We supply drives to machine-tool and handling-equipment makers, who want a 1 kW AC servo motor with a built-in holding brake for vertical axes.
We expect to build 10,000 a year, to sell at a middle price.

1. Output: 4.77 N m continuous at 2,000 rpm, 14.3 N m peak, 3,000 rpm maximum.
2. Supply: our existing amplifier on 200 to 230 V mains, which gives 5.3 A continuous and 15.9 A peak.
3. Shaft end: plain, 24 h6, 50 mm usable, its tip 55 mm from the mounting face. It takes 980 N radially at the middle of the shaft end and 490 N axially.
4. Mounting: a 110 h7 pilot, 3 mm high, and four M8 screws on a 145 mm circle, at the corners of a 130 mm square pad. The screws go in from the motor's side.
5. Room: 195 mm behind the mounting face, 145 mm wide, 130 mm above the shaft axis and 72 mm below it, without plugs. Mass up to 9.5 kg.
6. Brake: holds 8 N m without power, releases on 24 V DC ±10%, and lets the held shaft move 1 degree at most. It holds a stopped axis; the amplifier does the stopping.
7. Position: 262,144 counts a turn, absolute, on 5 V and a serial pair. The count of turns survives a power cut on a 3.6 V battery in the cabinet.
8. Environment: 0 to 40 °C, dust and coolant. IP67 except where the shaft comes out; an oil seal there must be possible as an option.
9. Cables: customers keep theirs. These end in a four-contact threaded plug, size 18-10, and two CM10 plugs, with two and ten contacts. All plug in from above.
10. We are motor builders with our own winding and machining. Special tools must pay back at this volume, and final assembly is by hand at benches.

The designer's answer:

**What the numbers ask for**

The amplifier sets the torque constant: 4.77 / 5.3 and 14.3 / 15.9 both ask for 0.90 N m/A. There is room for direct drive, so the rotor shaft is the output.

The bearing centres lie 16 and 86 mm behind the mounting face, and the radial load acts 27.5 mm in front of it. The front bearing therefore takes 980 × 113.5 / 70 = 1,590 N and the rear one 610 N.

**Where the length goes**

In order from the flange come the front bearing, the winding, the rear bearing, the brake and the encoder. The body ends at 175 mm.

| Choice | Taken | Alternative, and why it loses |
|---|---|---|
| Winding | One coil per tooth, 12 slots, 10 poles; ends 8.5 mm long | Distributed coils cross at their ends. At about 25 mm each, they make the body 208 mm long |
| Brake's place | Behind the rear bearing | In front, its 27.8 mm add to the overhang. The front bearing then takes 1,980 N and loses about 30% of its life |
| Brake's force | Springs | A permanent magnet has no play, but its coil must cancel the field within a narrow window of current. The brief allows 1 degree of play |
| Frame | Extrusion | A cast bore needs draft: at 2 degrees over 67 mm, 2.3 mm a side to turn away |
| Encoder reading | Two opposed heads | With one head, 0.01 mm of run-out at the 16.7 mm track radius is an error of 25 counts |

**Torque from 5.3 A**

The stack is 44 mm long with a 78.2 mm bore. Rated torque is 122 N at the bore, or 11 kPa over its surface, which is moderate for a motor cooled by its frame. Each coil has 38 turns of 0.95 mm wire, four in series to a phase. With an estimated tooth flux of 0.64 mWb, the constant is 3/√2 × 5 × 152 × 0.933 × 0.00064 = 0.96 N m/A. I count on 0.95 warm, and on about 0.91 at peak current, where the tooth tips saturate.

The wire carries 7.5 A/mm², so epoxy fills the slots and coil ends and leads the heat to the frame. The frame's grooves above and below deepen towards the corners, where the wall has more to give, and leave at least 4 mm over the stator.

Ten magnets sit under a 0.5 mm stainless sleeve, with 0.6 mm of air outside it. At 3,000 rpm they load the sleeve with 109 N over 23 mm², about 5 MPa.

**Holding the stator when the frame is hot**

The stack is shrunk in by 0.1 mm. Aluminium outgrows steel by 1.3 µm/K on 120 mm, so the grip is gone near 95 °C. A 3 mm pin between two extruded ribs then takes the peak torque, 14.3 / 0.0575 = 249 N. Resin in a ring groove keeps the stack on its shoulder. Because the shrink fit swells the frame, its spigots are finished after potting.

**Shaft and bearings**

A 6206 locates the shaft. Its outer ring is clamped by a cover whose rim stands 0.3 mm clear, so the screws bear on the ring and not on the bracket. A 6204 floats at the rear under a wave washer. Bending is 980 × 22.5 / 1,357 = 16 MPa at the 24 mm step and 980 × 35.5 / 2,297 = 15 MPa at the bearing circlip's groove. Even a notch factor of 4 makes that only 65 MPa, and C45 stands some 250 MPa in reversed bending. Under both rated loads and the washer's 90 N, the front bearing's calculated life at 2,000 rpm is about 9,000 h.

**A brake closed by springs**

Six springs give 81 N each: 19.35 N/mm × 4.2 mm. They press the armature on a friction disc, and the disc on a fixed plate. The brake holds 2 × 0.28 × 488 × 0.0338 = 9.2 N m.

Three turned spacers set the 0.15 mm gap and take the armature's torque. Play adds up to 0.44 degrees: 0.24 at the hub's square, 0.13 at its key and 0.07 at the armature's forks. The brake closes on the bench as a cartridge, so it is tried before it goes in.

**Counting 262,144 steps**

A glass disc carries 512 periods, each divided by 512. The mean of two heads cancels run-out. The disc is centred by its track before the glue sets, and two dowels locate the board. A small magnet on the hub and a Hall sensor, which isn't in the model yet, are to count turns on the battery. The angle between encoder and magnets is measured after assembly and stored, so the hub needs no key.

**Pieces and processes**

| Pieces | Material | Process, and what it asks |
|---|---|---|
| Brackets, brake housing, covers, terminal box, encoder carrier | Aluminium A380 | Die cast: draft, cored lobes, 0.5 mm of stock on machined faces |
| Frame | Aluminium 6063-T6 | Extruded, sawn, turned: one section throughout |
| Stator and rotor sheets, 88 each | M400-50A | Stamped and locked by pegs in the die |
| Shaft | C45 | Turned; seats and the oil seal's step ground between centres |
| Sleeve; balance rings | Stainless 304 | Cut from tube; stamped |
| Magnet body | S235 | Turned, milled |
| Armature, fixed plate | S235 | Blanked, ground flat |
| Friction disc | Phenolic | Pressed, faced, milled |
| Brake hub | Sintered steel | Pressed, sintered; flats ground |
| Spacers | Stainless 303 | Turned |
| Brake springs | Spring steel | Coiled |
| Tooth insulators, bobbin | PBT-GF30 | Injection moulded |
| Encoder hub | Aluminium 6061-T6 | Turned |
| Connection and encoder boards | FR4 | Etched, soldered |
| Lead bush; box gasket | NBR | Moulded; die cut |
| Label | PET | Die cut |

Bearings, magnets, code disc, read heads, receptacles, seals, O-rings and screws are bought.

**Keeping coolant out, getting leads in**

Four spigots carry 1.5 mm O-rings, squeezed to 1.15 mm. Flat gaskets seal the terminal box and the receptacles. The 35 mm power flange is wider than the 26 mm bracket below it, so a box carries it forward over the frame. Its four leads pass a rubber bush: three go to the connection board, the earth to a bare boss. Every lead has a loop, so receptacles lift clear for soldering. A dust seal keeps lining dust out of the encoder.

**Building it by hand**

1. Wind the stator, shrink it in, pot it and finish the spigots.
2. Screw on the rear bracket, with the leads drawn up while the bore is empty.
3. Run the rotor in between centres, which hold it off the teeth.
4. Fit hub, brake with its coil switched on, brake housing and encoder.
5. Fit terminal box and receptacles, then test.

For service, four screws free the encoder cover. The brake is reached by unsoldering its receptacle and taking off the encoder and the brake housing, after which the stored angle must be measured again.

**Check against the brief**

| Need | Verdict |
|---|---|
| 1, 2. Torque, speed, current | To be tested. Estimates: 5.0 N m at 5.3 A, 14.5 N m at 15.9 A. Back-EMF at 3,000 rpm is about 172 V warm |
| 3. Shaft end and loads | Sizes and strength met: 24 h6, 50 mm usable, 65 of 250 MPa. The brief gives no bearing life; please say whether 9,000 h will do |
| 4. Mounting | Met: pilot 110 h7 × 3 mm, four 9 mm holes on 145 mm. A 13 mm M8 head clears the body by 0.9 mm; a 16 mm washer does not fit |
| 5. Room, mass | Met: 175 long, 130.1 wide over the label, 114.5 above with the cap, 65 below; 8.5 kg |
| 6. Holding | Missed until the springs are stronger: 9.2 N m at a friction of 0.28, but below 0.26 the weakest springs miss 8 and a held load can drop: see below |
| 6. Release | To be tested when new; missed after 0.05 mm of wear: see below |
| 6. Play | Met: 0.44 of 1 degree, and 0.88 if tolerances double every clearance |
| 7. Position | Missed until the board's circuit is worked out to suit the amplifier's serial protocol; then to be tested. Confirm the heads' pads, gap and track radius with their maker before ordering boards |
| 8. IP67, 40 °C | To be tested |
| 8. Oil seal | Seat met, cover's joint open: the bearing cover's seat, 42 mm wide and 6 mm deep, takes a 28 × 42 × 5 seal. The 28 mm shaft step is ground, since turning marks would wear the lip, which runs at 4.4 m/s at 3,000 rpm. The option also needs an O-ring or sealant between cover and bracket, not yet drawn |
| 9. Cables | Fit met: CE05-2A18-10P, CM10-R2P and CM10-R10P, all facing up. Please send your cables' contact assignment, to settle the wiring |
| 10. Bench assembly | Met: once the spigots are finished and the subassemblies made, there are only screws, a key, a circlip, push fits, soldering and a stick-on label, with centres to guide the rotor |
| 10. Tool payback, middle price | Not costed: tools and pieces must be priced at 10,000 a year before tools are ordered |

Trade-offs I accept:

- There is no hand release.
- The winding has no temperature sensor, so overload protection rests with the amplifier's cabinet. You have yet to confirm that it trips before the class F winding passes 155 °C.
- The encoder board may reach almost 90 °C. Its controller, line driver and Hall sensor are not drawn; they must be 125 °C grades.
- The bearing cover's screws take 1.2 N m over the drag of their locking patches and no more, since its rim is unsupported.

**A brake that may slip, or stick when worn**

The brake's estimated pull at 21.6 V, hot, is 610 N at the widest new gap. After 0.05 mm of wear it is 520 N, no more than the strongest springs. The gap cannot be adjusted, so this brake must not stop moving loads as routine.

Before any motor goes onto a vertical axis, stronger springs must hold 8 N m at the lowest friction the lining's maker guarantees, and a stronger magnet must release them at 21.6 V, hot, up to a stated limit of wear. The model below has neither yet; both must first be drawn and tested.

design.py (build123d, millimetres) builds the pieces and their assembly, and ends with product, the parts list, where each made piece names the folder of its shop programs. Its other words: bodies: what moves as one, the first standing still; joins: how the copies of a body hold; joints: a tree, each at 0 in the pose drawn; after: joints that move first; stops: copies that meet at the end of a range; springs: their two ends; cables: drawn only; order: each copy with the way it comes from, and how far; show: about six seconds of the product at work; stands: false if it is held, hung or bolted down; mounted: what a wall, door or bench holds; in_place: wound, tied or threaded where it sits; carries: the load of its use; yearly: how many are made in a year; spec: the ratings, loads, sizes and flows of such a product; drives: what moves each axis; tools: tool points with their payload. Part 1 of 3:

FILE: design.py
"""1 kW AC servo motor of the 130 mm frame, with holding brake and absolute encoder.

Pieces on the motor's axis are built along z, which points to the rear, with y up. A station is a
distance behind the mounting face; angles count from +x as seen from the rear.
"""
import functools
import math

from build123d import *


# ---------------------------------------------------------------- common sizes
PITCH = {2.5: 0.45, 3: 0.5, 4: 0.7, 5: 0.8}
CLEARANCE = {2.5: 2.7, 3: 3.4, 4: 4.5, 5: 5.5}
DRILL_POINT = 140
STOCK = 0.5  # on the machined faces of die castings
DRAFT, CORE_DRAFT = 1, 2
LEAD_IN = 0.5
PILOT_PLAY = 0.04  # H7/g6 on spigots and pilots
CORD, SEAL_WIDTH, SEAL_DEPTH = 1.5, 2, 1.15  # O-ring and its groove
SPIGOT = 4.5  # length of every housing spigot
GASKET, GASKET_SET = 0.5, 0.4  # as cut and as squeezed
SPRING_WASHER = {3: (3.1, 5.6, 1), 4: (4.1, 7.6, 0.9)}  # DIN 7980 and DIN 127 B, pressed flat

# ---------------------------------------------------------------- body section and stations
SIDE, LAND, SCOOP_R, EDGE_R = 130, 85, 12, 1.5
AXIS_HEIGHT = SIDE / 2
FRAME_AT, BRACKET_AT, HOUSING_AT, ENCODER_AT, BODY_END = 18, 76, 102, 136.5, 175
TIE_PCD, TIE_ANGLES = 138, (30, 120, 210, 300)
BRACKET_SCREW_ANGLES = (150, 330)
LOBE_ANGLES = (30, 60, 120, 150, 210, 240, 300, 330)
LOBE_POCKET, LOBE_FLOOR = [(62, 30), (62, 39.5), (52.3, 39.5), (58, 30)], 4.5  # cores out each lobe from a joint face
CAST_R, ROOT_R = 0.8, 0.6  # inside corners of the die castings, and roots of their ribs and bosses

# ---------------------------------------------------------------- front bracket: servo flange 130, pilot 110 h7, four M8 on 145
FLANGE, FLANGE_CORNER_D = 12, 165
PILOT_D, PILOT = 110, 3
MOUNT_PCD, MOUNT_D, MOUNT_ANGLES = 145, 9, (45, 135, 225, 315)
NOTCH_W, NOTCH_DEPTH = 14, 7.5
JACK_PCD, JACK_ANGLES, JACK_DEPTH = 140, (148, 328), 5.5
JACK_CLEAR_D = 6.8  # cored from the joint face down to the thread, so that a jacking screw reaches the frame
EAR_POCKET, EAR_POCKET_D = (59.7, 46), 4.6  # in the back of the flange's corners
RECESS_D, RECESS_FLOOR = 90, 6.3
FRONT_BEARING, FRONT_BEARING_AT = (30, 62, 16), 8  # 6206
FRONT_SHOULDER_D, FRONT_BOSS_D, FRONT_BOSS_END = 54, 70, 26.5
FRONT_WALL, RIB_W, RIB_TOP = 4.5, 3, 13

# ---------------------------------------------------------------- bearing cover
COVER_FACE, COVER_PCD, COVER_ANGLES = -2.5, 76, (45, 135, 225, 315)
COVER_SEAT, COVER_NOTCH_W, COVER_TAP = 3, 10, 8.2
COVER_GAP = 0.3  # under the cover's rim, so that its screws clamp even the narrowest bearing
COVER_BACK = RECESS_FLOOR - COVER_GAP
OIL_SEAL_D, OIL_SEAL_FLOOR, COVER_LIP_D, COVER_LIP = 42, 3.5, 31, 1.8  # seat, 6 deep, for an optional shaft seal 28 x 42 x 5
POCKET_R, POCKET_RIB, POCKET_DEPTH, POCKET_DRAFT = (24.5, 40), 3.5, 5.5, 8
POCKET_ANGLES = [a + side * 15 for a in (0, 90, 180, 270) for side in (-1, 1)]

# ---------------------------------------------------------------- frame
FRAME = BRACKET_AT - FRAME_AT
FRAME_SPIGOT_D, FRAME_FRONT_BORE = 125, 118  # the spigots are finished once the stator has swelled the frame
PIN_SLOT, PIN_RIB, PIN_RIB_TIP = 3.2, 3, 55  # two ribs in the bore take the stator's pin between them
FIN_GROOVES, FIN_GROOVE_W = ((10, 1.5), (16, 2.5), (22, 4), (28, 5.5)), 3  # from the middle, deep; the same underneath
SIDE_GROOVE_AT, SIDE_GROOVE_W, SIDE_GROOVE_DEPTH = 26, 7, 3.5  # the same in the far side
FRAME_TAP, FRAME_REAR_TAP = 16, 15.5
LABEL, LABEL_AT = (28, 24, 0.1), 48

# ---------------------------------------------------------------- stator: 12 slots, 38 turns of 0.95 a coil, star, 0.95 N m/A warm
SLOTS, SHEET, SHEETS, STACK_AT = 12, 0.5, 88, 30
STACK = SHEET * SHEETS
STATOR_D, STATOR_BORE, SHRINK_FIT = 120, 78.2, 0.1  # the frame is heated to 150 C to take the stack
PEG_D, PEG, PEG_FIT, STATOR_PEG_PCD = 2, 0.25, 0.02, 112  # half-sheared pegs lock each sheet to the next in the die
STATOR_PIN, PIN_R, PIN_ANGLE, PIN_FIT = (3, 20), 57.5, 45, 0.02  # a spring pin in each end of the stack
PINS_OUT = (6, 10)  # the front one keys it to the frame when heat eases the shrink fit (250 N at the peak torque), the rear one clocks the board
TOOTH_W, TOOTH_FROM, TOOTH_TO, SLOT_MOUTH = 10, 41, 53, 3
TOOTH_ANGLES = [15 + 360 / SLOTS * k for k in range(SLOTS)]
FILM, FILM_BEND, FILM_TIP = 0.2, 0.3, 9.6  # slot liner: thickness, inside radius, and its edge from the tooth's middle
LINER, LINER_PLAY, LINER_LEG, SADDLE, CHEEK = 1, 0.05, 8, 1.5, 8.5
COIL_GAP, COIL_END, TINNED_D = 2.6, (4.5, 6.3), 1.1  # the gap is the winding needle's lane
COIL_PIN_R, COIL_PIN_ANGLES, COIL_PIN_HOLE = 44, (-6, 7.5), 1.45  # uneven, so that the board fits neither turned by one pin nor upside down
POTTING_BORE, RESIN_KEY_D, RESIN_KEY = 79.2, 121.6, (0.3, 1.8)  # the resin runs into a groove of the frame behind the stack, and keeps it on its shoulder
BOARD = 1.6
RING_BOARD_D, RING_BOARD_AT, BOARD_NOTCH = (82, 119), STACK_AT + STACK + CHEEK, 3.4
PHASE_PAD_R, PHASE_PAD_ANGLES, PHASE_PAD_HOLE = 56, (72, 79, 86), 1.7

# ---------------------------------------------------------------- rotor: 10 poles, 13.6 kg cm2 with the brake's disc
POLES, CORE_D, CORE_BORE, CORE_FIT = 10, 70, 36, 0.04
CORE_HOLE_D, CORE_HOLE_PCD, ROTOR_PEG_PCD = 4, 48, 58  # holes for the pins of the press tool
CORE_KEY_W, CORE_KEY_H, CORE_KEY_PLAY = 5, 1.5, 0.1
NIB_W, NIB_H = 2, 0.8
MAGNET, MAGNET_ARC, GLUE_LINE = 43.5, 32, 0.03  # shorter than the shortest stack
SLEEVE_D, SLEEVE_WALL, SLEEVE_GLUE = 77, 0.5, 0.1
BALANCE_RING, BALANCE_RING_D = 2.5, 75

# ---------------------------------------------------------------- rear bracket
BRACKET = HOUSING_AT - BRACKET_AT
REAR_BEARING, REAR_BEARING_AT = (20, 47, 14), 79  # 6204
CREEP_RING_AT = REAR_BEARING_AT + REAR_BEARING[2] / 2  # an O-ring in the seat keeps the floating outer ring from creeping
WAVE_WASHER, WAVE_GAP, WAVE_PRESS = (39.2, 46.6, 0.6), 2.2, 0.2  # 3.1 high when free; drawn a little into what it presses
REAR_BOSS_D, REAR_SHOULDER_D, WEB, WEB_RIB = 56, 37, 3.5, 2.5
WEB_BACK = BRACKET - SPIGOT
HOUSING_SPIGOT_D, YOKE_PILOT, YOKE_BOSS, YOKE_SEAT_D = 124, 2, 9, 80
PAD_TOP = 69
PAD_WELL, PAD_WELL_X, PAD_WELL_R = (24, 18), -14.5, 65.3  # cored well in the pad, clear of the tie screw's lobe
LEAD_SLOT, LEAD_SLOT_AT, LEAD_SLOT_DEPTH = (18, 12), 87.5, 17
BUSH_WALL, BUSH_COLLAR, BUSH_END_R = 1, 1, 61  # rubber lining of that slot
EARTH_R, EARTH_ANGLE, EARTH_BOSS, EARTH_SPOT_D = 35, 150, 7.5, 10  # the boss is spot-faced and stays bare

# ---------------------------------------------------------------- terminal box and receptacles
BOX_OFFSET, BOX_AT, BOX_W, BOX_BULGE, BOX_DRAFT = 13, 80, 37, 2.5, 1.2
BOX_TOP, BOX_SKIRT, BOX_BORE, BOX_FLOOR = 20.3, 3.8, 31, 2
FOOT_W, FOOT_H, FOOT_SEAT, FOOT_SCREWS = 59, 5.1, 3.6, (52, 18)
BOX_STEP_H, BOX_RIDGE = 9.1, (3, 6.6)
BOX_GASKET, BOX_GASKET_SET = 1, 0.8  # as cut and as squeezed between the milled foot and pad
POWER_FLANGE, POWER_HOLES, POWER_BARREL = (35, 3), 27, (28.6, 19)  # MS3102A18-10P pattern, 1 1/8-18 UNEF; its thread is drawn plain
POWER_COLLAR = (30, 3)
POWER_BACK, POWER_PINS = (25, 6, 3.5), 7  # rear barrel and solder cups
POWER_KEY_TURN = -90  # insert 18-10 has its key between D, the earth, and A; A to D run clockwise on the pins' side
SMALL_FLANGE, SMALL_HOLES, SMALL_BARREL = (25.4, 1.5), 18, (15, 6.5)  # CM10
SMALL_BACK, PORT_CROSS = (12, 3.5, 2.5), (20.4, 12)  # and the cored port under it

# ---------------------------------------------------------------- brake housing
HOUSING, HOUSING_SIDE, HOUSING_WALL = 29.5, 128.4, 3
HOUSING_CORNER, HOUSING_CROWN_D = 26, (128, 152)
HOUSING_BORE, TIE_BOSS_D, TIE_SEAT_D = 119, 10.4, 12
HOUSING_POCKET = [(61.9, 26), (61.9, 39.5), (51, 39.5), (58.6, 26)]
HEAD_NOTCH_W, HEAD_NOTCH_DEPTH = 12, 7
BRAKE_PORT, BRAKE_PORT_TOP, BRAKE_PORT_FROM = (29.5, 13), 71.5, 16.5
PLATFORM = ENCODER_AT - HOUSING_AT
PLATFORM_D, ENCODER_SPIGOT_D, SHAFT_HOLE_D = 80, 74, 17
DUST_SEAL, DUST_SEAL_FLOOR, DUST_SEAL_BOSS = (15, 23, 3), 30.7, (30, 29)  # shuts the brake's dust out of the encoder; its boss's diameter and front face
SEAL_GRIP = 0.04  # its rubber rim is drawn this far into the seat

# ---------------------------------------------------------------- brake: 6 x 81 N, 9.2 N m at a friction of 0.28; 620 turns of 0.315 pull 610 N when hot
YOKE_AT, YOKE, BRAKE_D, YOKE_BORE = BRACKET_AT + WEB_BACK, 16, 110, 42
GROOVE_D, GROOVE_DEPTH = (56, 78), 12
BOBBIN, BOBBIN_WALL, BOBBIN_PLAY = 11, 1.2, 0.15
AIR_GAP, ARMATURE, DISC, PLATE = 0.15, 3.8, 4, 3.8
ARMATURE_BORE, DISC_D, PLATE_BORE = 44, 84, 52
ARMATURE_AT = YOKE_AT + YOKE + AIR_GAP
DISC_AT = ARMATURE_AT + ARMATURE
PLATE_AT = DISC_AT + DISC
SPRING_PCD, SPRING_ANGLES, SPRING_POCKET_D = 92, range(15, 360, 60), 8.5
SPRING_D, SPRING_WIRE, SPRING_COILS, SPRING_FREE, SPRING_FITTED = 8, 1.3, 5, 17.2, 13
SPACER_PCD, SPACER_ANGLES, SPACER_D, SPACER_PLAY = 96, (105, 225, 345), 9, 0.06
SPACER_PILOT_D, SPACER_PILOT = 6.5, 2
SPACER = AIR_GAP + ARMATURE + DISC  # from the pole face; four turned or ground sizes hold the gap within 0.05
YOKE_SCREW_PCD, YOKE_SCREW_ANGLES, YOKE_HEAD = 92, (45, 165, 285), (8, 4.5)
BRAKE_LEAD_ANGLE, BRAKE_LEAD_SLOT = 60, 5
HUB_AT, HUB, HUB_SQUARE, HUB_CORNER_R, HUB_BORE, HUB_PLAY = 111, 14, 30, 3, 17, 0.05  # backlash: hub 0.24, key 0.13, forks 0.07 deg
KEY, KEY_FIT, KEY_SHAFT_DEPTH, KEY_HUB_DEPTH = (5, 12), 0.02, 3, 2.3  # DIN 6885 A 5 x 5 x 12

# ---------------------------------------------------------------- encoder
ENCODER_COVER, ENCODER_D, ENCODER_WALL = BODY_END - ENCODER_AT, 78, 2.5
LUG_PCD, LUG_ANGLES, LUG_D, LUG = 90, (45, 135, 225, 315), 10, 5.5
ENCODER_PORT, ENCODER_PORT_TOP, ENCODER_PORT_W = (0, 19), 44.5, 27
CARRIER_D, CARRIER_BORE, CARRIER_BASE, CARRIER = 64, 38, 3, 12.5
CARRIER_WALL_D, CARRIER_ARC, POST_D = (57, 62), 70, 6.5
CARRIER_PCD, POST_ANGLES, CARRIER_SCREW_ANGLES = 54, (30, 150, 270), (90, 210, 330)
DOWEL, DOWEL_TURN, DOWEL_BOSS_D, DOWEL_DEPTH, DOWEL_PLAY = (2, 6), 22, 5, 4, 0.05  # two locate the board, each beside a post
DOWEL_ANGLES = [angle + DOWEL_TURN for angle in POST_ANGLES[:2]]
ENCODER_HUB_AT, ENCODER_HUB, ENCODER_HUB_D, STUB_D, STUB = 139, 14.5, 16, 10, 8.5
CODE_DISC_D, CODE_DISC, CODE_TRACK_R, CENTRING_PLAY = 42, 1, 16.7, 0.2  # 512 periods of 0.2048; the track is centred optically before the glue sets
HEAD, HEAD_GAP, HEAD_ANGLES = (5, 5, 0.9), 1.75, (0, 180)  # the mean of two opposed heads is free of run-out and of the shaft's side shift
TURN_MAGNET, TURN_MAGNET_PLAY = (8, 12, 3), 0.15  # for the turn count on the battery
ENCODER_BOARD_D, ENCODER_BOARD_AT = (18, 62), ENCODER_AT + CARRIER
HUB_FLANGE_D, HUB_BORE_DEPTH = 26, 9.5
HUB_FLANGE = ENCODER_BOARD_AT - HEAD[2] - HEAD_GAP - CODE_DISC - GLUE_LINE - ENCODER_HUB_AT
SOCKET_Y, SOCKET_WAYS, SOCKET_PITCH, SOCKET = -17, 6, 2, (13.9, 4.5, 6)  # JST PH

# ---------------------------------------------------------------- shaft: end 24 h6 x 50, plain
SHAFT_D, SHAFT_OUT, SHAFT_USABLE, SHOULDER_D, SHOULDER_R = 24, 55, 50, 28, 1
BEARING_FIT = 0.01  # k5
COLLAR_D, COLLAR = 40, 1.5
COLLAR_AT = STACK_AT + STACK + BALANCE_RING
CORE_SEAT_AT = FRONT_BEARING_AT + FRONT_BEARING[2]
FRONT_CLIP, HUB_CLIP = (28.6, 1.5, 1.6), (16.2, 1, 1.1)  # DIN 471: groove, ring, groove width
SHAFT_END, SHAFT_TAP = ENCODER_HUB_AT + STUB, 7.5
CENTRE_HOLE_D, LIP_LEAD_IN = 4, 2  # the long chamfer leads the dust seal's lips on
REAR_CENTRE_D, CENTRE_ANGLE = 5, 60  # the rear centre bears on a cone in the mouth of the thread
# Each step from the tip: diameter, end station, chamfer at its free end, whether it is ground
SHAFT_FRONT = [(SHAFT_D, SHAFT_USABLE - SHAFT_OUT, 0.5, True), (SHOULDER_D, 4.2, 0.6, True),
               (FRONT_BEARING[0] + BEARING_FIT, CORE_SEAT_AT, 0.5, True), (CORE_BORE + CORE_FIT, COLLAR_AT, 0.6, True),
               (COLLAR_D, COLLAR_AT + COLLAR, 0.3, False)]
# The same from the rear end
SHAFT_REAR = [(STUB_D - 0.02, ENCODER_HUB_AT, 0.5, True), (DUST_SEAL[0], 128, 0.7, True), (HUB_BORE - 0.02, HUB_AT, 0.5, True),
              (19, 95, 0.3, False), (REAR_BEARING[0] + BEARING_FIT, REAR_BEARING_AT, 0.3, True), (26, COLLAR_AT + COLLAR, 0.3, False)]

# ---------------------------------------------------------------- shipping wrap, its rubber band and the caps: all come off before the motor runs
WRAP, WRAP_GRIP, WRAP_FROM, WRAP_TO = 0.15, 0.06, -8, -69
BAND_AT, BAND, BAND_STRETCH = -33, (2, 1.2), 0.025
CAP_GRIP = 0.08


# ================================================================ helpers
def polar(radius, angle):
    return radius * math.cos(math.radians(angle)), radius * math.sin(math.radians(angle))


def circle_of(pcd, angles, z=0):
    """Points on a pitch circle."""
    return [(*polar(pcd / 2, angle), z) for angle in angles]


def square_of(width, length=None, centre=(0, 0)):
    """The corners of a hole pattern."""
    return [(centre[0] + i * width / 2, centre[1] + j * (length or width) / 2) for i, j in ((1, 1), (-1, 1), (-1, -1), (1, -1))]


def lean(depth, angle=CORE_DRAFT):
    return depth * math.tan(math.radians(angle))


def outline(points, plane=Plane.XY):
    """A closed sketch through (u, v) or (u, v, corner radius)."""
    clockwise = sum((b[0] - a[0]) * (b[1] + a[1]) for a, b in zip(points, [*points[1:], points[0]])) > 0
    with BuildSketch() as sketch:
        Polygon(*[p[:2] for p in (points[::-1] if clockwise else points)], align=None)
        for radius in sorted({p[2] for p in points if len(p) > 2}):
            fillet([sketch.vertices().sort_by_distance((*p[:2], 0))[0] for p in points if p[2:] == (radius,)], radius)
    return plane * sketch.face()


def half_section(points):
    """The same through (r, z), to be revolved."""
    return outline(points, Plane.XZ)


def band(inner_d, outer_d, z0, z1):
    return half_section([(inner_d / 2, z0), (outer_d / 2, z0), (outer_d / 2, z1), (inner_d / 2, z1)])


def turned_off(contour, air):
    """What the lathe takes between a contour and the level air beyond it."""
    return half_section([*contour, (contour[-1][0], air), (contour[0][0], air)])


def seal_groove(spigot_d, middle):
    return band(spigot_d - 2 * SEAL_DEPTH, spigot_d + 2, middle - SEAL_WIDTH / 2, middle + SEAL_WIDTH / 2)


def tap_drill(size, depth):
    """Diameter and full depth of the hole under a thread."""
    return size - PITCH[size], depth + 1.6 * PITCH[size]


@functools.cache
def tapped_hole(size, depth):
    """A blind tapped hole that runs from the origin along -z."""
    core, drilled = tap_drill(size, depth)
    with BuildPart() as hole:
        revolve(half_section([(0, 0), (size / 2, 0), (size / 2, -depth), (core / 2, -depth), (core / 2, -drilled),
                              (0, -drilled - lean(core / 2, 90 - DRILL_POINT / 2))]), Axis.Z)
    return hole.part


def from_front(points):
    """Places for holes that are drilled toward +z."""
    return [Location(p, (180, 0, 0)) for p in points]


def from_above(points, top):
    """Places (x, z) for holes that are drilled down from y = top."""
    return [Location((x, top, z), (-90, 0, 0)) for x, z in points]


def quartered(points):
    """A closed outline from the points of its first quarter, mirrored about both axes."""
    half = [*points, *[(-p[0], *p[1:]) for p in reversed(points)]]
    return [*half, *[(p[0], -p[1], *p[2:]) for p in reversed(half)]]


def scooped_corner(side=SIDE):
    return [(side / 2, LAND / 2, EDGE_R), (LAND / 2, LAND / 2, SCOOP_R), (LAND / 2, side / 2, EDGE_R)]


def body_outline(z, side=SIDE):
    """The square body, its corners scooped for the mounting bolts."""
    return outline(quartered(scooped_corner(side)), Plane.XY.offset(z))


def slot(start, end, width, z=0):
    with BuildSketch(Plane.XY.offset(z)) as sketch:
        with Locations(((start[0] + end[0]) / 2, (start[1] + end[1]) / 2)):
            SlotCenterToCenter(math.dist(start, end), width, rotation=math.degrees(math.atan2(end[1] - start[1], end[0] - start[0])))
    return sketch.sketch


def disc(centre, diameter, z=0):
    with BuildSketch(Plane.XY.offset(z)) as sketch:
        with Locations(centre[:2]):
            Circle(diameter / 2)
    return sketch.sketch


def sector(inner_r, outer_r, middle, arc, z=0):
    with BuildSketch(Plane.XY.offset(z)) as sketch:
        Circle(outer_r)
        Circle(inner_r, mode=Mode.SUBTRACT)
        Polygon((0, 0), polar(2 * outer_r, middle - arc / 2), polar(2 * outer_r, middle + arc / 2), align=None, mode=Mode.INTERSECT)
    return sketch.sketch


def cored(sketch, depth, way, draft=CORE_DRAFT):
    """What a core leaves out: a drafted pocket with a rounded floor."""
    with BuildPart() as core:
        extrude(sketch, depth, dir=way, taper=draft)
        fillet(core.faces().sort_by(Axis((0, 0, 0), way))[-1].edges(), CAST_R - 0.2)
    return core.part


def in_lobe(points, angle):
    """Points given for the lobe at 30 degrees, moved to the lobe at this angle."""
    turn = round(angle / 90) * 90
    return [polar(math.hypot(x, y), turn + math.copysign(math.degrees(math.atan2(y, x)), angle - turn)) for x, y in points]


def lobe_pocket(angle, z, corners=LOBE_POCKET):
    return outline([(*p, 1.6) for p in in_lobe(corners, angle)], Plane.XY.offset(z))


def port_core(centre, top, depth):
    """The cross-shaped side core under a small receptacle, from above its seat at y = top."""
    reach, arm = PORT_CROSS[0] / 2, PORT_CROSS[1] / 2
    with BuildPart() as core:
        extrude(outline(quartered([(reach, arm, 2), (arm, arm, 1.5), (arm, reach, 2)]), Plane((centre[0], top + 1, centre[1]), x_dir=(1, 0, 0), z_dir=(0, -1, 0))),
                depth, taper=CORE_DRAFT)
    return core.part


UP, DOWN = (0, 0, 1), (0, 0, -1)
ON_BASE = (Align.CENTER, Align.CENTER, Align.MIN)
OUTSIDE = 90  # a radius that clears every casting

# ================================================================ front bracket
FLANGE_CONTOUR = [(RECESS_D / 2 - 2, -PILOT), (PILOT_D / 2 - PILOT_PLAY / 4 - LEAD_IN, -PILOT), (PILOT_D / 2 - PILOT_PLAY / 4, LEAD_IN - PILOT),
                  (PILOT_D / 2 - PILOT_PLAY / 4, 0), (FLANGE_CORNER_D / 2 + 1, 0)]
FRONT_BORE_CONTOUR = [(RECESS_D / 2 + LEAD_IN, -PILOT), (RECESS_D / 2, LEAD_IN - PILOT), (RECESS_D / 2, RECESS_FLOOR),
                      (FRONT_BEARING[1] / 2 + LEAD_IN, RECESS_FLOOR), (FRONT_BEARING[1] / 2, RECESS_FLOOR + LEAD_IN),
                      (FRONT_BEARING[1] / 2, CORE_SEAT_AT), (FRONT_SHOULDER_D / 2 - 1, CORE_SEAT_AT)]


def register_contour(diameter, face, way, depth=SPIGOT + 0.2, floor=1.5):
    """The bore that takes a spigot and its O-ring; way is the sense in which it runs into the piece."""
    return [(diameter / 2 + 0.35, face), (diameter / 2, face + way), (diameter / 2, face + way * depth), (diameter / 2 - floor, face + way * depth)]


def spigot_contour(diameter, end, way, inner_r, outer_r):
    """A spigot and the joint face round it; way runs from its end to that face."""
    r = (diameter - PILOT_PLAY) / 2
    return [(inner_r, end), (r - 0.3, end), (r, end + way * 0.3), (r, end + way * SPIGOT), (outer_r, end + way * SPIGOT)]


FRONT_REGISTER = register_contour(FRAME_SPIGOT_D, FRAME_AT, -1)


@functools.cache
def cast_front_bracket():
    seat, room, back = FRONT_BEARING[1] / 2 - 0.3, FRAME_SPIGOT_D / 2 - 0.3, FRAME_AT + STOCK
    web, step, boss = RECESS_FLOOR + FRONT_WALL - STOCK, RECESS_D / 2 + FRONT_WALL - STOCK, FRONT_BOSS_D / 2
    with BuildPart() as casting:
        with BuildSketch(Plane.XY.offset(FLANGE)) as flange:
            Rectangle(SIDE, SIDE)
            Circle(FLANGE_CORNER_D / 2, mode=Mode.INTERSECT)
            fillet(flange.vertices(), 2)
        extrude(amount=FLANGE + STOCK, dir=DOWN, taper=DRAFT)
        extrude(body_outline(FLANGE), back - FLANGE, taper=DRAFT)
        extrude(disc((0, 0), PILOT_D + 2 * STOCK + 0.2, -STOCK), PILOT, dir=DOWN, taper=CORE_DRAFT)
        fillet(casting.edges().filter_by(GeomType.CIRCLE).filter_by(lambda e: abs(e.radius - PILOT_D / 2 - STOCK - 0.1) < 0.01), STOCK)
        # Room for the coil ends, round the bearing boss, with ribs and screw bosses
        revolve(half_section([(0, FRONT_BOSS_END + 1), (room, FRONT_BOSS_END + 1), (room, back), (room - 0.5, FRONT_WALL, 1.5), (step + 0.4, FRONT_WALL, 1.5),
                              (step, web, 1.5), (0, web)]), Axis.Z, mode=Mode.SUBTRACT)
        revolve(half_section([(0, web - 1), (boss + 3, web - 1), (boss + 3, web), (boss, web, 1.5), (boss - 0.5, FRONT_BOSS_END, 1), (0, FRONT_BOSS_END)]), Axis.Z)
        for angle in range(0, 360, 45):
            extrude(slot(polar(boss - 1.5, angle + 22.5), polar(room, angle + 22.5), RIB_W + 0.6, FRONT_WALL - 0.5), RIB_TOP - FRONT_WALL + 0.5, taper=CORE_DRAFT)
        for point in circle_of(COVER_PCD, COVER_ANGLES):
            extrude(disc(point, 8.6, web - 1), 9, taper=CORE_DRAFT)
        for point in circle_of(TIE_PCD - 8, TIE_ANGLES):  # pads behind the notches
            extrude(disc(point, NOTCH_W - 2.5, FRONT_WALL - 0.5), NOTCH_DEPTH - FRONT_WALL + 2.5, taper=CORE_DRAFT)
        # Cover recess and bearing seat
        revolve(half_section([(0, -PILOT - 1), (RECESS_D / 2 - 0.3, -PILOT - 1), (RECESS_D / 2 - 0.7, RECESS_FLOOR - STOCK, CAST_R), (seat, RECESS_FLOOR - STOCK),
                              (seat - 0.6, CORE_SEAT_AT - STOCK, CAST_R), (FRONT_SHOULDER_D / 2 + 0.15, CORE_SEAT_AT - STOCK),
                              (FRONT_SHOULDER_D / 2, FRONT_BOSS_END), (0, FRONT_BOSS_END)]), Axis.Z, mode=Mode.SUBTRACT)
        # Notches for the tie screws' heads, each open to the nearest side
        for (x, y, _), angle in zip(circle_of(TIE_PCD, TIE_ANGLES), TIE_ANGLES):
            dx, dy = polar(NOTCH_W, angle - TIE_ANGLES[0])
            add(cored(slot((x, y), (x + dx, y + dy), NOTCH_W + 0.3, -1), NOTCH_DEPTH + 1, UP), mode=Mode.SUBTRACT)
        for angle in LOBE_ANGLES:
            floor = FLANGE if angle in TIE_ANGLES else JACK_DEPTH if angle in BRACKET_SCREW_ANGLES else LOBE_FLOOR
            add(cored(lobe_pocket(angle, back), back - floor, DOWN), mode=Mode.SUBTRACT)
            add(cored(disc(in_lobe([EAR_POCKET], angle)[0], EAR_POCKET_D, FLANGE), FLANGE - LOBE_FLOOR, DOWN), mode=Mode.SUBTRACT)
        for point in circle_of(JACK_PCD, JACK_ANGLES):
            add(cored(disc(point, JACK_CLEAR_D, back), back - JACK_DEPTH, DOWN), mode=Mode.SUBTRACT)
        for point in circle_of(MOUNT_PCD, MOUNT_ANGLES):
            extrude(disc(point, MOUNT_D - 0.3, -1), FLANGE + 1, taper=CORE_DRAFT, mode=Mode.SUBTRACT)
        for point in circle_of(COVER_PCD, COVER_ANGLES):
            extrude(disc(point, 4 - PITCH[4] - 0.1, RECESS_FLOOR - STOCK), COVER_TAP, taper=CORE_DRAFT, mode=Mode.SUBTRACT)
    return casting.part


def make_front_bracket():
    with BuildPart() as bracket:
        add(cast_front_bracket())
        revolve(turned_off(FLANGE_CONTOUR, -PILOT - 2), Axis.Z, mode=Mode.SUBTRACT)
        revolve(turned_off(FRONT_BORE_CONTOUR, -PILOT - 2), Axis.Z, mode=Mode.SUBTRACT)
        revolve(turned_off([(OUTSIDE, FRAME_AT), *FRONT_REGISTER], FRAME_AT + 2), Axis.Z, mode=Mode.SUBTRACT)
        with Locations(circle_of(MOUNT_PCD, MOUNT_ANGLES)):
            Hole(MOUNT_D / 2)
        with Locations(circle_of(TIE_PCD, TIE_ANGLES)):
            Hole(CLEARANCE[5] / 2)
        with Locations(circle_of(JACK_PCD, JACK_ANGLES)):
            Hole(5 / 2, JACK_DEPTH + 1.5)
        with Locations(from_front(circle_of(COVER_PCD, COVER_ANGLES, RECESS_FLOOR))):
            add(tapped_hole(4, COVER_TAP), mode=Mode.SUBTRACT)
    return bracket.part


# ================================================================ bearing cover (z is the station)
COVER_R = RECESS_D / 2 - 0.1
COVER_NOSE_R = FRONT_BEARING[1] / 2 - PILOT_PLAY
COVER_BACK_CONTOUR = [(FRONT_SHOULDER_D / 2 - 1, FRONT_BEARING_AT), (COVER_NOSE_R - 0.3, FRONT_BEARING_AT), (COVER_NOSE_R, FRONT_BEARING_AT - 0.3),
                      (COVER_NOSE_R, COVER_BACK), (COVER_R - 0.6, COVER_BACK), (COVER_R + 1, COVER_BACK - 1.6)]
OIL_SEAL_CONTOUR = [(OIL_SEAL_D / 2 + 0.4, COVER_FACE), (OIL_SEAL_D / 2, COVER_FACE + 0.4), (OIL_SEAL_D / 2, OIL_SEAL_FLOOR), (COVER_LIP_D / 2 - 1, OIL_SEAL_FLOOR)]


def pocket_outline():
    """One of the eight pockets between the cover's ribs, about +x."""
    inner, outer = POCKET_R
    half = lambda r: lean(r, 15) - POCKET_RIB / 2
    with BuildSketch() as sketch:
        Polygon((inner, -half(inner)), (outer, -half(outer)), (outer, half(outer)), (inner, half(inner)), align=None)
        Circle(outer, mode=Mode.INTERSECT)
        fillet(sketch.vertices(), 2.2)
    return sketch.sketch


@functools.cache
def cast_bearing_cover():
    back, lip = COVER_BACK + STOCK, OIL_SEAL_FLOOR + COVER_LIP
    with BuildPart() as casting:
        revolve(half_section([(OIL_SEAL_D / 2 - 0.3, COVER_FACE), (COVER_R - 0.25, COVER_FACE, 0.8), (COVER_R, back), (COVER_NOSE_R + 0.6, back, 0.6),
                              (COVER_NOSE_R + 0.5, FRONT_BEARING_AT + STOCK), (FRONT_SHOULDER_D / 2 + 0.2, FRONT_BEARING_AT + STOCK),
                              (FRONT_SHOULDER_D / 2, lip, CAST_R), (COVER_LIP_D / 2, lip),
                              (COVER_LIP_D / 2 + 0.15, OIL_SEAL_FLOOR - STOCK), (OIL_SEAL_D / 2 - 0.55, OIL_SEAL_FLOOR - STOCK, CAST_R)]), Axis.Z)
        for angle in POCKET_ANGLES:
            extrude(Pos(0, 0, COVER_FACE) * Rot(0, 0, angle) * pocket_outline(), POCKET_DEPTH, taper=POCKET_DRAFT, mode=Mode.SUBTRACT)
        fillet(casting.faces().filter_by(Plane.XY).filter_by(lambda f: abs(f.center().Z - COVER_FACE - POCKET_DEPTH) < 0.01).edges(), 1)
        fillet([edge for wire in casting.faces().sort_by(Axis.Z)[0].inner_wires() for edge in wire.edges() if len(wire.edges()) > 1], 0.8)
        for angle in COVER_ANGLES:
            notch = slot(polar(COVER_PCD / 2, angle), polar(RECESS_D / 2 + 5, angle), COVER_NOTCH_W, COVER_FACE)
            add(cored(notch, COVER_SEAT - COVER_FACE, UP, POCKET_DRAFT), mode=Mode.SUBTRACT)
            extrude(disc(polar(COVER_PCD / 2, angle), CLEARANCE[4] + 0.3, COVER_SEAT), back - COVER_SEAT, taper=CORE_DRAFT, mode=Mode.SUBTRACT)
    return casting.part


def make_bearing_cover():
    with BuildPart() as cover:
        add(cast_bearing_cover())
        revolve(turned_off(COVER_BACK_CONTOUR, FRONT_BEARING_AT + 2), Axis.Z, mode=Mode.SUBTRACT)
        revolve(turned_off(OIL_SEAL_CONTOUR, COVER_FACE - 1), Axis.Z, mode=Mode.SUBTRACT)
    return cover.part


# ================================================================ frame
def frame_section():
    """The extruded section: fin grooves above and below, two wide grooves in each side."""
    half, floor = SIDE / 2, SIDE / 2 - SIDE_GROOVE_DEPTH
    low, high = SIDE_GROOVE_AT - SIDE_GROOVE_W / 2, SIDE_GROOVE_AT + SIDE_GROOVE_W / 2
    points = [(half, low, 0.5), (floor, low, 1), (floor, high, 1), (half, high, 0.5), *scooped_corner()]
    for middle, depth in reversed(FIN_GROOVES):
        outer, inner = middle + FIN_GROOVE_W / 2, middle - FIN_GROOVE_W / 2
        points += [(outer, half, 0.5), (outer, half - depth, 0.5), (inner, half - depth, 0.5), (inner, half, 0.5)]
    return outline(quartered(points))


def frame_bore():
    """The extruded bore with its two ribs, which stay in front of the stator's seat."""
    floor = PIN_R + (PIN_SLOT - STATOR_PIN[0]) / 2
    with BuildSketch() as bore:
        Circle(FRAME_FRONT_BORE / 2)
        with Locations((PIN_RIB_TIP, 0)):
            Rectangle(SIDE / 2, PIN_SLOT + 2 * PIN_RIB, align=(Align.MIN, Align.CENTER), mode=Mode.SUBTRACT)
        add(slot((0, 0), (floor, 0), PIN_SLOT))
        fillet(bore.vertices().filter_by(lambda v: v.X > 0 and abs(v.X - floor) > 0.01 and abs(v.Y) > 1), 0.6)
    return Rot(0, 0, PIN_ANGLE) * bore.face()


FRAME_FRONT_CONTOUR = spigot_contour(FRAME_SPIGOT_D, -SPIGOT, 1, PIN_RIB_TIP - 1, OUTSIDE - 10)
FRAME_REAR_CONTOUR = spigot_contour(FRAME_SPIGOT_D, FRAME + SPIGOT, -1, PIN_RIB_TIP - 1, OUTSIDE - 10)
FRAME_BORE_CONTOUR = [(STATOR_D / 2 + LEAD_IN, FRAME + SPIGOT), (STATOR_D / 2, FRAME + SPIGOT - 1), (STATOR_D / 2, STACK_AT - FRAME_AT),
                      (PIN_RIB_TIP - 0.5, STACK_AT - FRAME_AT)]
FRAME_SEALS = (-SPIGOT / 2, FRAME + SPIGOT / 2)
RESIN_GROOVE = [STACK_AT + STACK - FRAME_AT + z for z in RESIN_KEY]


def make_frame():
    with BuildPart() as frame:
        with BuildSketch(Plane.XY.offset(-SPIGOT)):
            add(frame_section())
            add(frame_bore(), mode=Mode.SUBTRACT)
        extrude(amount=FRAME + 2 * SPIGOT)
        revolve(turned_off(FRAME_FRONT_CONTOUR, -SPIGOT - 1), Axis.Z, mode=Mode.SUBTRACT)
        revolve(turned_off(FRAME_REAR_CONTOUR, FRAME + SPIGOT + 1), Axis.Z, mode=Mode.SUBTRACT)
        revolve(turned_off(FRAME_BORE_CONTOUR, FRAME + SPIGOT + 1), Axis.Z, mode=Mode.SUBTRACT)
        revolve(band(FRAME_FRONT_BORE, RESIN_KEY_D, *RESIN_GROOVE), Axis.Z, mode=Mode.SUBTRACT)
        for middle in FRAME_SEALS:
            revolve(seal_groove(FRAME_SPIGOT_D, middle), Axis.Z, mode=Mode.SUBTRACT)
        with Locations(from_front(circle_of(TIE_PCD, TIE_ANGLES))):
            add(tapped_hole(5, FRAME_TAP), mode=Mode.SUBTRACT)
        with Locations(circle_of(TIE_PCD, TIE_ANGLES + BRACKET_SCREW_ANGLES, FRAME)):
            add(tapped_hole(5, FRAME_REAR_TAP), mode=Mode.SUBTRACT)
    return frame.part


def make_label():
    with BuildPart() as label:
        with BuildSketch():
            RectangleRounded(*LABEL[:2], 1.5)
        extrude(amount=LABEL[2])
    return label.part


# ================================================================ rear bracket
BRACKET_REGISTER = register_contour(FRAME_SPIGOT_D, 0, 1)
REAR_BOSS_FACE = REAR_BEARING_AT - BRACKET_AT
WASHER_SEAT = REAR_BOSS_FACE + REAR_BEARING[2] + WAVE_GAP
REAR_BORE_CONTOUR = [(REAR_BEARING[1] / 2 + LEAD_IN + 0.01, REAR_BOSS_FACE), (REAR_BEARING[1] / 2 + 0.01, REAR_BOSS_FACE + LEAD_IN),
                     (REAR_BEARING[1] / 2 + 0.01, WASHER_SEAT), (REAR_SHOULDER_D / 2 - 1, WASHER_SEAT)]
CREEP_GROOVE_D, CREEP_GROOVE = REAR_BEARING[1] + 2 * SEAL_DEPTH, [CREEP_RING_AT - BRACKET_AT + side * SEAL_WIDTH / 2 for side in (-1, 1)]
BRAKE_REGISTER = register_contour(HOUSING_SPIGOT_D, BRACKET, -1, SPIGOT, (HOUSING_SPIGOT_D - YOKE_SEAT_D) / 2 + 1.5)
YOKE_PILOT_R = YOKE_BORE / 2 - 0.1  # as cast
PAD_SCREWS = square_of(*FOOT_SCREWS, (-BOX_OFFSET, BRACKET / 2))
PAD_TAP, EARTH_AT = 5.4, polar(EARTH_R, EARTH_ANGLE)


def pad_core():
    """The side core of the well in the pad; its floor follows the bore."""
    with BuildPart() as core:
        plan = [(*p, 3) for p in square_of(*PAD_WELL, (PAD_WELL_X, BRACKET / 2))]
        extrude(outline(plan, Plane.XZ.offset(-PAD_TOP - 1)), 20, taper=CORE_DRAFT)
        Cylinder(PAD_WELL_R, 2 * BRACKET, mode=Mode.SUBTRACT)
    return core.part


@functools.cache
def cast_rear_bracket():
    room, web, relief, nose = FRAME_SPIGOT_D / 2 - 0.3, WEB_BACK - WEB, WEB_BACK - 0.3, WEB_BACK + YOKE_PILOT
    boss, seat, recess, back = REAR_BOSS_D / 2, REAR_BEARING[1] / 2 - 0.3, HOUSING_SPIGOT_D / 2 - 0.4, WEB_BACK + STOCK
    # The pad for the terminal box rises from the top land, flush with its end
    section = quartered(scooped_corner())
    pad_end = FOOT_W / 2 - BOX_OFFSET
    section[3:4] = [(pad_end, SIDE / 2, CAST_R), (pad_end, PAD_TOP + 0.8, CAST_R), (-LAND / 2, PAD_TOP + 0.8, CAST_R)]
    with BuildPart() as casting:
        extrude(outline(section, Plane.XY.offset(-STOCK)), BRACKET + 2 * STOCK, taper=DRAFT)
        # Room for the coil ends and the connection board
        revolve(half_section([(0, -1), (room, -1), (room - 0.65, web, 1.5), (boss + 0.5, web, 1.5), (boss, REAR_BOSS_FACE, 1), (seat, REAR_BOSS_FACE),
                              (seat - 0.55, WASHER_SEAT - STOCK, CAST_R), (REAR_SHOULDER_D / 2 + 0.2, WASHER_SEAT - STOCK),
                              (REAR_SHOULDER_D / 2, nose), (0, nose)]), Axis.Z, mode=Mode.SUBTRACT)
        # Recess for the brake, with its seat and pilot
        revolve(half_section([(0, BRACKET + 1), (recess, BRACKET + 1), (recess - 0.2, back, CAST_R), (YOKE_SEAT_D / 2, back), (YOKE_SEAT_D / 2 - 1, relief),
                              (YOKE_PILOT_R, relief, 0.5), (YOKE_PILOT_R - 0.1, nose, LEAD_IN), (0, nose)]), Axis.Z, mode=Mode.SUBTRACT)
        for point, height in [*[(p, YOKE_BOSS) for p in circle_of(YOKE_SCREW_PCD, YOKE_SCREW_ANGLES)], (EARTH_AT, EARTH_BOSS + STOCK)]:
            extrude(disc(point, 8.6, web), height - WEB, dir=DOWN, taper=CORE_DRAFT)
            fillet(casting.edges(Select.LAST).group_by(Axis.Z)[-1], ROOT_R)
        for angle in range(15, 360, 60):
            extrude(slot(polar(boss - 1.5, angle), polar(room, angle), RIB_W + 0.4, web + 1), WEB_RIB + 1, dir=DOWN, taper=CORE_DRAFT)
            fillet(casting.edges(Select.NEW), ROOT_R)
        for angle in LOBE_ANGLES:
            add(cored(lobe_pocket(angle, -STOCK), BRACKET + STOCK - LOBE_FLOOR, UP), mode=Mode.SUBTRACT)
        add(pad_core(), mode=Mode.SUBTRACT)
    return casting.part


def make_rear_bracket():
    with BuildPart() as bracket:
        add(cast_rear_bracket())
        revolve(turned_off([(OUTSIDE, 0), *BRACKET_REGISTER], -2), Axis.Z, mode=Mode.SUBTRACT)
        revolve(turned_off(REAR_BORE_CONTOUR, 0), Axis.Z, mode=Mode.SUBTRACT)
        revolve(band(REAR_SHOULDER_D, CREEP_GROOVE_D, *CREEP_GROOVE), Axis.Z, mode=Mode.SUBTRACT)
        extrude(disc(EARTH_AT, EARTH_SPOT_D), WEB_BACK - EARTH_BOSS, mode=Mode.SUBTRACT)
        revolve(turned_off([(OUTSIDE, BRACKET), *BRAKE_REGISTER], BRACKET + 2), Axis.Z, mode=Mode.SUBTRACT)
        with Locations(circle_of(TIE_PCD, TIE_ANGLES + BRACKET_SCREW_ANGLES)):
            Hole(CLEARANCE[5] / 2)
        with Locations(circle_of(YOKE_SCREW_PCD, YOKE_SCREW_ANGLES) + [EARTH_AT]):
            Hole(4 / 2)
        with BuildSketch(Plane.XZ.offset(-PAD_TOP)):
            Rectangle(2 * SIDE, 2 * SIDE)
        extrude(amount=-2, mode=Mode.SUBTRACT)
        with BuildSketch(Plane.XZ.offset(-PAD_TOP)):
            with Locations((-BOX_OFFSET, LEAD_SLOT_AT - BRACKET_AT)):
                SlotOverall(*LEAD_SLOT)
        extrude(amount=LEAD_SLOT_DEPTH, mode=Mode.SUBTRACT)
        with Locations(from_above(PAD_SCREWS, PAD_TOP)):
            add(tapped_hole(3, PAD_TAP), mode=Mode.SUBTRACT)
    return bracket.part


# ================================================================ terminal box (z up, from the foot's underside on the receptacle's axis)
BOX_SEAT = PAD_TOP + BOX_GASKET_SET
FOOT_Y = BRACKET_AT + BRACKET / 2 - BOX_AT
FOOT_HOLES = square_of(*FOOT_SCREWS, (0, FOOT_Y))
FOOT_SEAT_D, BOX_TAP, SKIRT_GAP = 8, 7.5, 0.5
SKIRT_BACK = BRACKET_AT - BOX_AT - SKIRT_GAP


def box_plan(back):
    """The box's plan, with its bowed front, up to y = back."""
    half = BOX_W / 2
    with BuildSketch() as sketch:
        with BuildLine():
            Polyline((half, -half), (half, back), (-half, back), (-half, -half))
            ThreePointArc((-half, -half), (0, -half - BOX_BULGE), (half, -half))
        make_face()
        fillet(sketch.vertices(), 1.5)
    return sketch.sketch

@functools.cache
def cast_terminal_box():
    foot_end, sole = FOOT_Y + BRACKET / 2, Plane.XY.offset(-STOCK)
    with BuildPart() as casting:
        extrude(sole * box_plan(BOX_W / 2), BOX_TOP + 2 * STOCK, dir=UP, taper=BOX_DRAFT)
        extrude(sole * box_plan(SKIRT_BACK), BOX_SKIRT - STOCK, dir=DOWN, taper=3)
        extrude(outline([(*p, 1.5) for p in square_of(FOOT_W, BRACKET, (0, FOOT_Y))], sole), FOOT_H + STOCK, taper=CORE_DRAFT)
        extrude(outline([(*p, 1.5) for p in square_of(BOX_W + 2 * BOX_RIDGE[0], BRACKET - 0.6, (0, FOOT_Y))], sole), BOX_RIDGE[1] + STOCK, taper=CORE_DRAFT)
        extrude(outline([(*p, 1.5) for p in square_of(BOX_W - 1, 8, (0, foot_end - 4.5))], sole), BOX_STEP_H + STOCK, taper=CORE_DRAFT)
        # Room for the receptacle's back, and the leads' way out
        revolve(half_section([(0, BOX_TOP + 1), (BOX_BORE / 2, BOX_TOP + 1), (BOX_BORE / 2 - 0.65, BOX_FLOOR, 0.6), (0, BOX_FLOOR)]), Axis.Z, mode=Mode.SUBTRACT)
        reach = (LEAD_SLOT[0] - LEAD_SLOT[1]) / 2
        for point in square_of(POWER_HOLES + 1):
            add(cored(disc(point, 6.4, -BOX_SKIRT), BOX_SKIRT + 9.5, UP), mode=Mode.SUBTRACT)
        for point in FOOT_HOLES:
            extrude(disc(point, CLEARANCE[3] + 0.4, FOOT_H), FOOT_H + STOCK, dir=DOWN, taper=CORE_DRAFT, mode=Mode.SUBTRACT)
        extrude(slot((-reach, LEAD_SLOT_AT - BOX_AT), (reach, LEAD_SLOT_AT - BOX_AT), LEAD_SLOT[1] + 0.3, BOX_FLOOR), BOX_FLOOR + STOCK, dir=DOWN, taper=3, mode=Mode.SUBTRACT)
    return casting.part


def make_terminal_box():
    with BuildPart() as box:
        add(cast_terminal_box())
        split(bisect_by=Plane.XY.offset(BOX_TOP), keep=Keep.BOTTOM)
        with Locations((0, SKIRT_BACK)):  # the foot is faced for its gasket, up to the skirt
            Box(2 * FOOT_W, FOOT_W, BOX_SKIRT, align=(Align.CENTER, Align.MIN, Align.MAX), mode=Mode.SUBTRACT)
        for x, y in FOOT_HOLES:  # screw seats, open to the corners
            out_x, out_y = x + math.copysign(FOOT_SEAT_D, x), y + math.copysign(FOOT_SEAT_D, y - FOOT_Y)
            in_x, in_y = x - math.copysign(FOOT_SEAT_D / 2, x), y - math.copysign(FOOT_SEAT_D / 2, y - FOOT_Y)
            extrude(outline([(in_x, in_y, FOOT_SEAT_D / 2), (out_x, in_y), (out_x, out_y), (in_x, out_y)], Plane.XY.offset(FOOT_SEAT)), 5, mode=Mode.SUBTRACT)
        with Locations([(x, y, BOX_TOP) for x, y in square_of(POWER_HOLES)]):
            add(tapped_hole(3, BOX_TAP), mode=Mode.SUBTRACT)
    return box.part


def make_box_gasket():
    with BuildPart() as gasket:
        with BuildSketch():
            RectangleRounded(FOOT_W - 1, BRACKET - 0.6, 1)
            with Locations((0, LEAD_SLOT_AT - BOX_AT - FOOT_Y)):
                SlotOverall(*(size + 2 * BUSH_COLLAR + 1 for size in LEAD_SLOT), mode=Mode.SUBTRACT)
            for x, y in square_of(*FOOT_SCREWS):
                add(slot((x, y), (1.2 * x, y), CLEARANCE[3]), mode=Mode.SUBTRACT)
        extrude(amount=BOX_GASKET)
    return gasket.part


def make_lead_bush():
    """Lines the leads' way through the box's floor and the rear bracket's wall. Its collar lies between the box and the floor of the pad's well."""
    axis = Location((-BOX_OFFSET, 0, -BOX_SEAT), (90, 0, 0))
    with BuildPart() as bush:
        for grow, top, radius in ((BUSH_COLLAR, 0, PAD_WELL_R), (0, BOX_FLOOR, BUSH_END_R)):
            with BuildSketch(Plane.XY.offset(top)):
                SlotOverall(*(size + 2 * grow for size in LEAD_SLOT))
            extrude(amount=-LEAD_SLOT_DEPTH)
            with Locations(axis):
                Cylinder(radius, BRACKET, mode=Mode.SUBTRACT)
        with BuildSketch(Plane.XY.offset(BOX_FLOOR)):
            SlotOverall(*(size - 2 * BUSH_WALL for size in LEAD_SLOT))
        extrude(amount=-LEAD_SLOT_DEPTH, mode=Mode.SUBTRACT)
        fillet(bush.faces().sort_by(Axis.Z)[-1].inner_wires()[0].edges(), BUSH_WALL / 2)
    return bush.part


# ================================================================ brake housing
HOUSING_FRONT_CONTOUR = spigot_contour(HOUSING_SPIGOT_D, 0.3 - SPIGOT, 1, HOUSING_BORE / 2 - 1, OUTSIDE - 4)[:3] + [((HOUSING_SPIGOT_D - PILOT_PLAY) / 2, 0), (OUTSIDE - 4, 0)]
HOUSING_REAR_CONTOUR = spigot_contour(ENCODER_SPIGOT_D, PLATFORM + SPIGOT, -1, CARRIER_D / 2 - 2, (LUG_PCD + LUG_D) / 2 + 1.5)
CARRIER_SEAT_CONTOUR = [(CARRIER_D / 2 + LEAD_IN, PLATFORM + SPIGOT), (CARRIER_D / 2, PLATFORM + SPIGOT - LEAD_IN), (CARRIER_D / 2, PLATFORM), (CARRIER_BORE / 2 - 2, PLATFORM)]
DUST_SEAL_CONTOUR = [(DUST_SEAL[1] / 2 + 0.3, PLATFORM - STOCK), (DUST_SEAL[1] / 2, PLATFORM - STOCK - 0.8), (DUST_SEAL[1] / 2, DUST_SEAL_FLOOR),
                     (SHAFT_HOLE_D / 2 - 0.5, DUST_SEAL_FLOOR)]
HOUSING_SEALS = (0.15 - SPIGOT / 2, PLATFORM + SPIGOT / 2)
HEAD_NOTCHES = [(polar(TIE_PCD / 2, a), tuple(p + q for p, q in zip(polar(TIE_PCD / 2, a), polar(HEAD_NOTCH_W + 4, a - 15)))) for a in BRACKET_SCREW_ANGLES]
PORT_TAP, LUG_TAP, BRAKE_PORT_DEPTH, ENCODER_PORT_DEPTH, CARRIER_BOSS = 6.9, 5.3, 31, 14, 7


def housing_room():
    """The room for the brake, out to the shaft's hole."""
    wall, floor, boss, front = HOUSING - HOUSING_WALL, PLATFORM - 4, DUST_SEAL_BOSS[0] / 2, DUST_SEAL_BOSS[1]
    with BuildPart() as room:
        revolve(half_section([(0, -SPIGOT - 1), (HOUSING_BORE / 2, -SPIGOT - 1), (HOUSING_BORE / 2 - 0.7, wall, 1), (PLATFORM_D / 2 - 4, wall, 1.5),
                              (PLATFORM_D / 2 - 4.5, floor, 1.5), (boss + 1, floor, CAST_R), (boss, front, CAST_R), (SHAFT_HOLE_D / 2 + 0.1, front),
                              (SHAFT_HOLE_D / 2, DUST_SEAL_FLOOR + STOCK), (0, DUST_SEAL_FLOOR + STOCK)]), Axis.Z)
    return room.part


@functools.cache
def cast_brake_housing():
    section = quartered(scooped_corner(HOUSING_SIDE))
    section[2:3] = [(LAND / 2, BRAKE_PORT_TOP + 0.8, 1), (BRAKE_PORT_FROM, BRAKE_PORT_TOP + 0.8, 1), (BRAKE_PORT_FROM, HOUSING_SIDE / 2, 1)]
    ring, spigot, nose = PLATFORM + SPIGOT + STOCK, HOUSING_SPIGOT_D / 2 + 0.4, 0.3 - SPIGOT - STOCK
    with BuildPart() as casting:
        extrude(outline(section, Plane.XY.offset(-STOCK)), HOUSING + STOCK, taper=DRAFT)
        revolve(turned_off([(HOUSING_CROWN_D[0] / 2, HOUSING), (HOUSING_CROWN_D[1] / 2, HOUSING_CORNER), (OUTSIDE, HOUSING_CORNER)], HOUSING + 1), Axis.Z, mode=Mode.SUBTRACT)
        for point in circle_of(TIE_PCD, TIE_ANGLES):
            extrude(disc(point, TIE_BOSS_D, -STOCK), HOUSING_CORNER + 2 * STOCK, taper=0.6)
        revolve(half_section([(0, 0), (spigot + 1.1, 0), (spigot + 1.1, -STOCK), (spigot + 0.15, -STOCK, CAST_R), (spigot, nose), (0, nose)]), Axis.Z)
        # Platform, spigot and screw bosses for the encoder
        revolve(half_section([(0, HOUSING - 1), (PLATFORM_D / 2 + 2, HOUSING - 1), (PLATFORM_D / 2 + 2, HOUSING), (PLATFORM_D / 2 + 0.25, HOUSING, CAST_R),
                              (PLATFORM_D / 2, PLATFORM + STOCK), (ENCODER_SPIGOT_D / 2 + 0.65, PLATFORM + STOCK, CAST_R), (ENCODER_SPIGOT_D / 2 + STOCK, ring),
                              (CARRIER_D / 2 - 0.4, ring), (CARRIER_D / 2 - 0.6, PLATFORM + STOCK, CAST_R), (CARRIER_BORE / 2 - 1, PLATFORM + STOCK),
                              (CARRIER_BORE / 2 - 2, PLATFORM - STOCK), (0, PLATFORM - STOCK)]), Axis.Z)
        for angle in LUG_ANGLES:
            extrude(slot(polar(PLATFORM_D / 2 - 1, angle), polar(LUG_PCD / 2, angle), LUG_D - 2, HOUSING - 1), PLATFORM + STOCK - HOUSING + 1, taper=CORE_DRAFT)
            fillet(casting.edges(Select.NEW).filter_by(lambda edge: edge.center().Z < PLATFORM), ROOT_R)
        add([housing_room(), cored(disc((0, 0), DUST_SEAL[1] - 0.6, PLATFORM), PLATFORM - DUST_SEAL_FLOOR - STOCK, DOWN)], mode=Mode.SUBTRACT)
        for point in circle_of(CARRIER_PCD, CARRIER_SCREW_ANGLES):
            extrude(disc(point, 7.5, PLATFORM - 3), CARRIER_BOSS - 3, dir=DOWN, taper=3)
            fillet(casting.edges(Select.NEW), ROOT_R)
        for angle in LOBE_ANGLES:
            if angle != BRAKE_LEAD_ANGLE:  # the port's core hollows that lobe
                add(cored(lobe_pocket(angle, -STOCK, HOUSING_POCKET), HOUSING_CORNER + STOCK - LOBE_FLOOR, UP), mode=Mode.SUBTRACT)
        add(port_core(BRAKE_PORT, BRAKE_PORT_TOP, BRAKE_PORT_DEPTH), mode=Mode.SUBTRACT)
    return casting.part


def make_brake_housing():
    with BuildPart() as housing:
        add(cast_brake_housing())
        revolve(turned_off(HOUSING_FRONT_CONTOUR, -SPIGOT - 2), Axis.Z, mode=Mode.SUBTRACT)
        revolve(turned_off(HOUSING_REAR_CONTOUR, PLATFORM + SPIGOT + 2), Axis.Z, mode=Mode.SUBTRACT)
        revolve(turned_off(CARRIER_SEAT_CONTOUR, PLATFORM + SPIGOT + 2), Axis.Z, mode=Mode.SUBTRACT)
        revolve(turned_off(DUST_SEAL_CONTOUR, PLATFORM), Axis.Z, mode=Mode.SUBTRACT)
        for diameter, middle in zip((HOUSING_SPIGOT_D, ENCODER_SPIGOT_D), HOUSING_SEALS):
            revolve(seal_groove(diameter, middle), Axis.Z, mode=Mode.SUBTRACT)
        with Locations(circle_of(TIE_PCD, TIE_ANGLES, HOUSING_CORNER)):
            Hole(CLEARANCE[5] / 2)
            Cylinder(TIE_SEAT_D / 2, 5, align=ON_BASE, mode=Mode.SUBTRACT)
        for start, end in HEAD_NOTCHES:  # clear of the rear bracket's two screws
            extrude(slot(start, end, HEAD_NOTCH_W), HEAD_NOTCH_DEPTH, mode=Mode.SUBTRACT)
        with Locations(circle_of(CARRIER_PCD, CARRIER_SCREW_ANGLES)):
            Hole(3 / 2)
        with Locations(circle_of(LUG_PCD, LUG_ANGLES, PLATFORM)):
            add(tapped_hole(3, LUG_TAP), mode=Mode.SUBTRACT)
        with BuildSketch(Plane.XZ.offset(-BRAKE_PORT_TOP)):
            Rectangle(2 * SIDE, 2 * SIDE)
        extrude(amount=-2, mode=Mode.SUBTRACT)
        with Locations(from_above(square_of(SMALL_HOLES, centre=BRAKE_PORT), BRAKE_PORT_TOP)):
            add(tapped_hole(3, PORT_TAP), mode=Mode.SUBTRACT)
    return housing.part


# ================================================================ encoder cover
ENCODER_REGISTER = register_contour(ENCODER_SPIGOT_D, 0, 1)


def encoder_room():
    radius, end = ENCODER_SPIGOT_D / 2 - 0.4, ENCODER_COVER - ENCODER_WALL
    with BuildPart() as room:
        revolve(half_section([(0, -1), (radius, -1), (radius - lean(end, 1.6), end, 1.5), (0, end)]), Axis.Z)
    return room.part
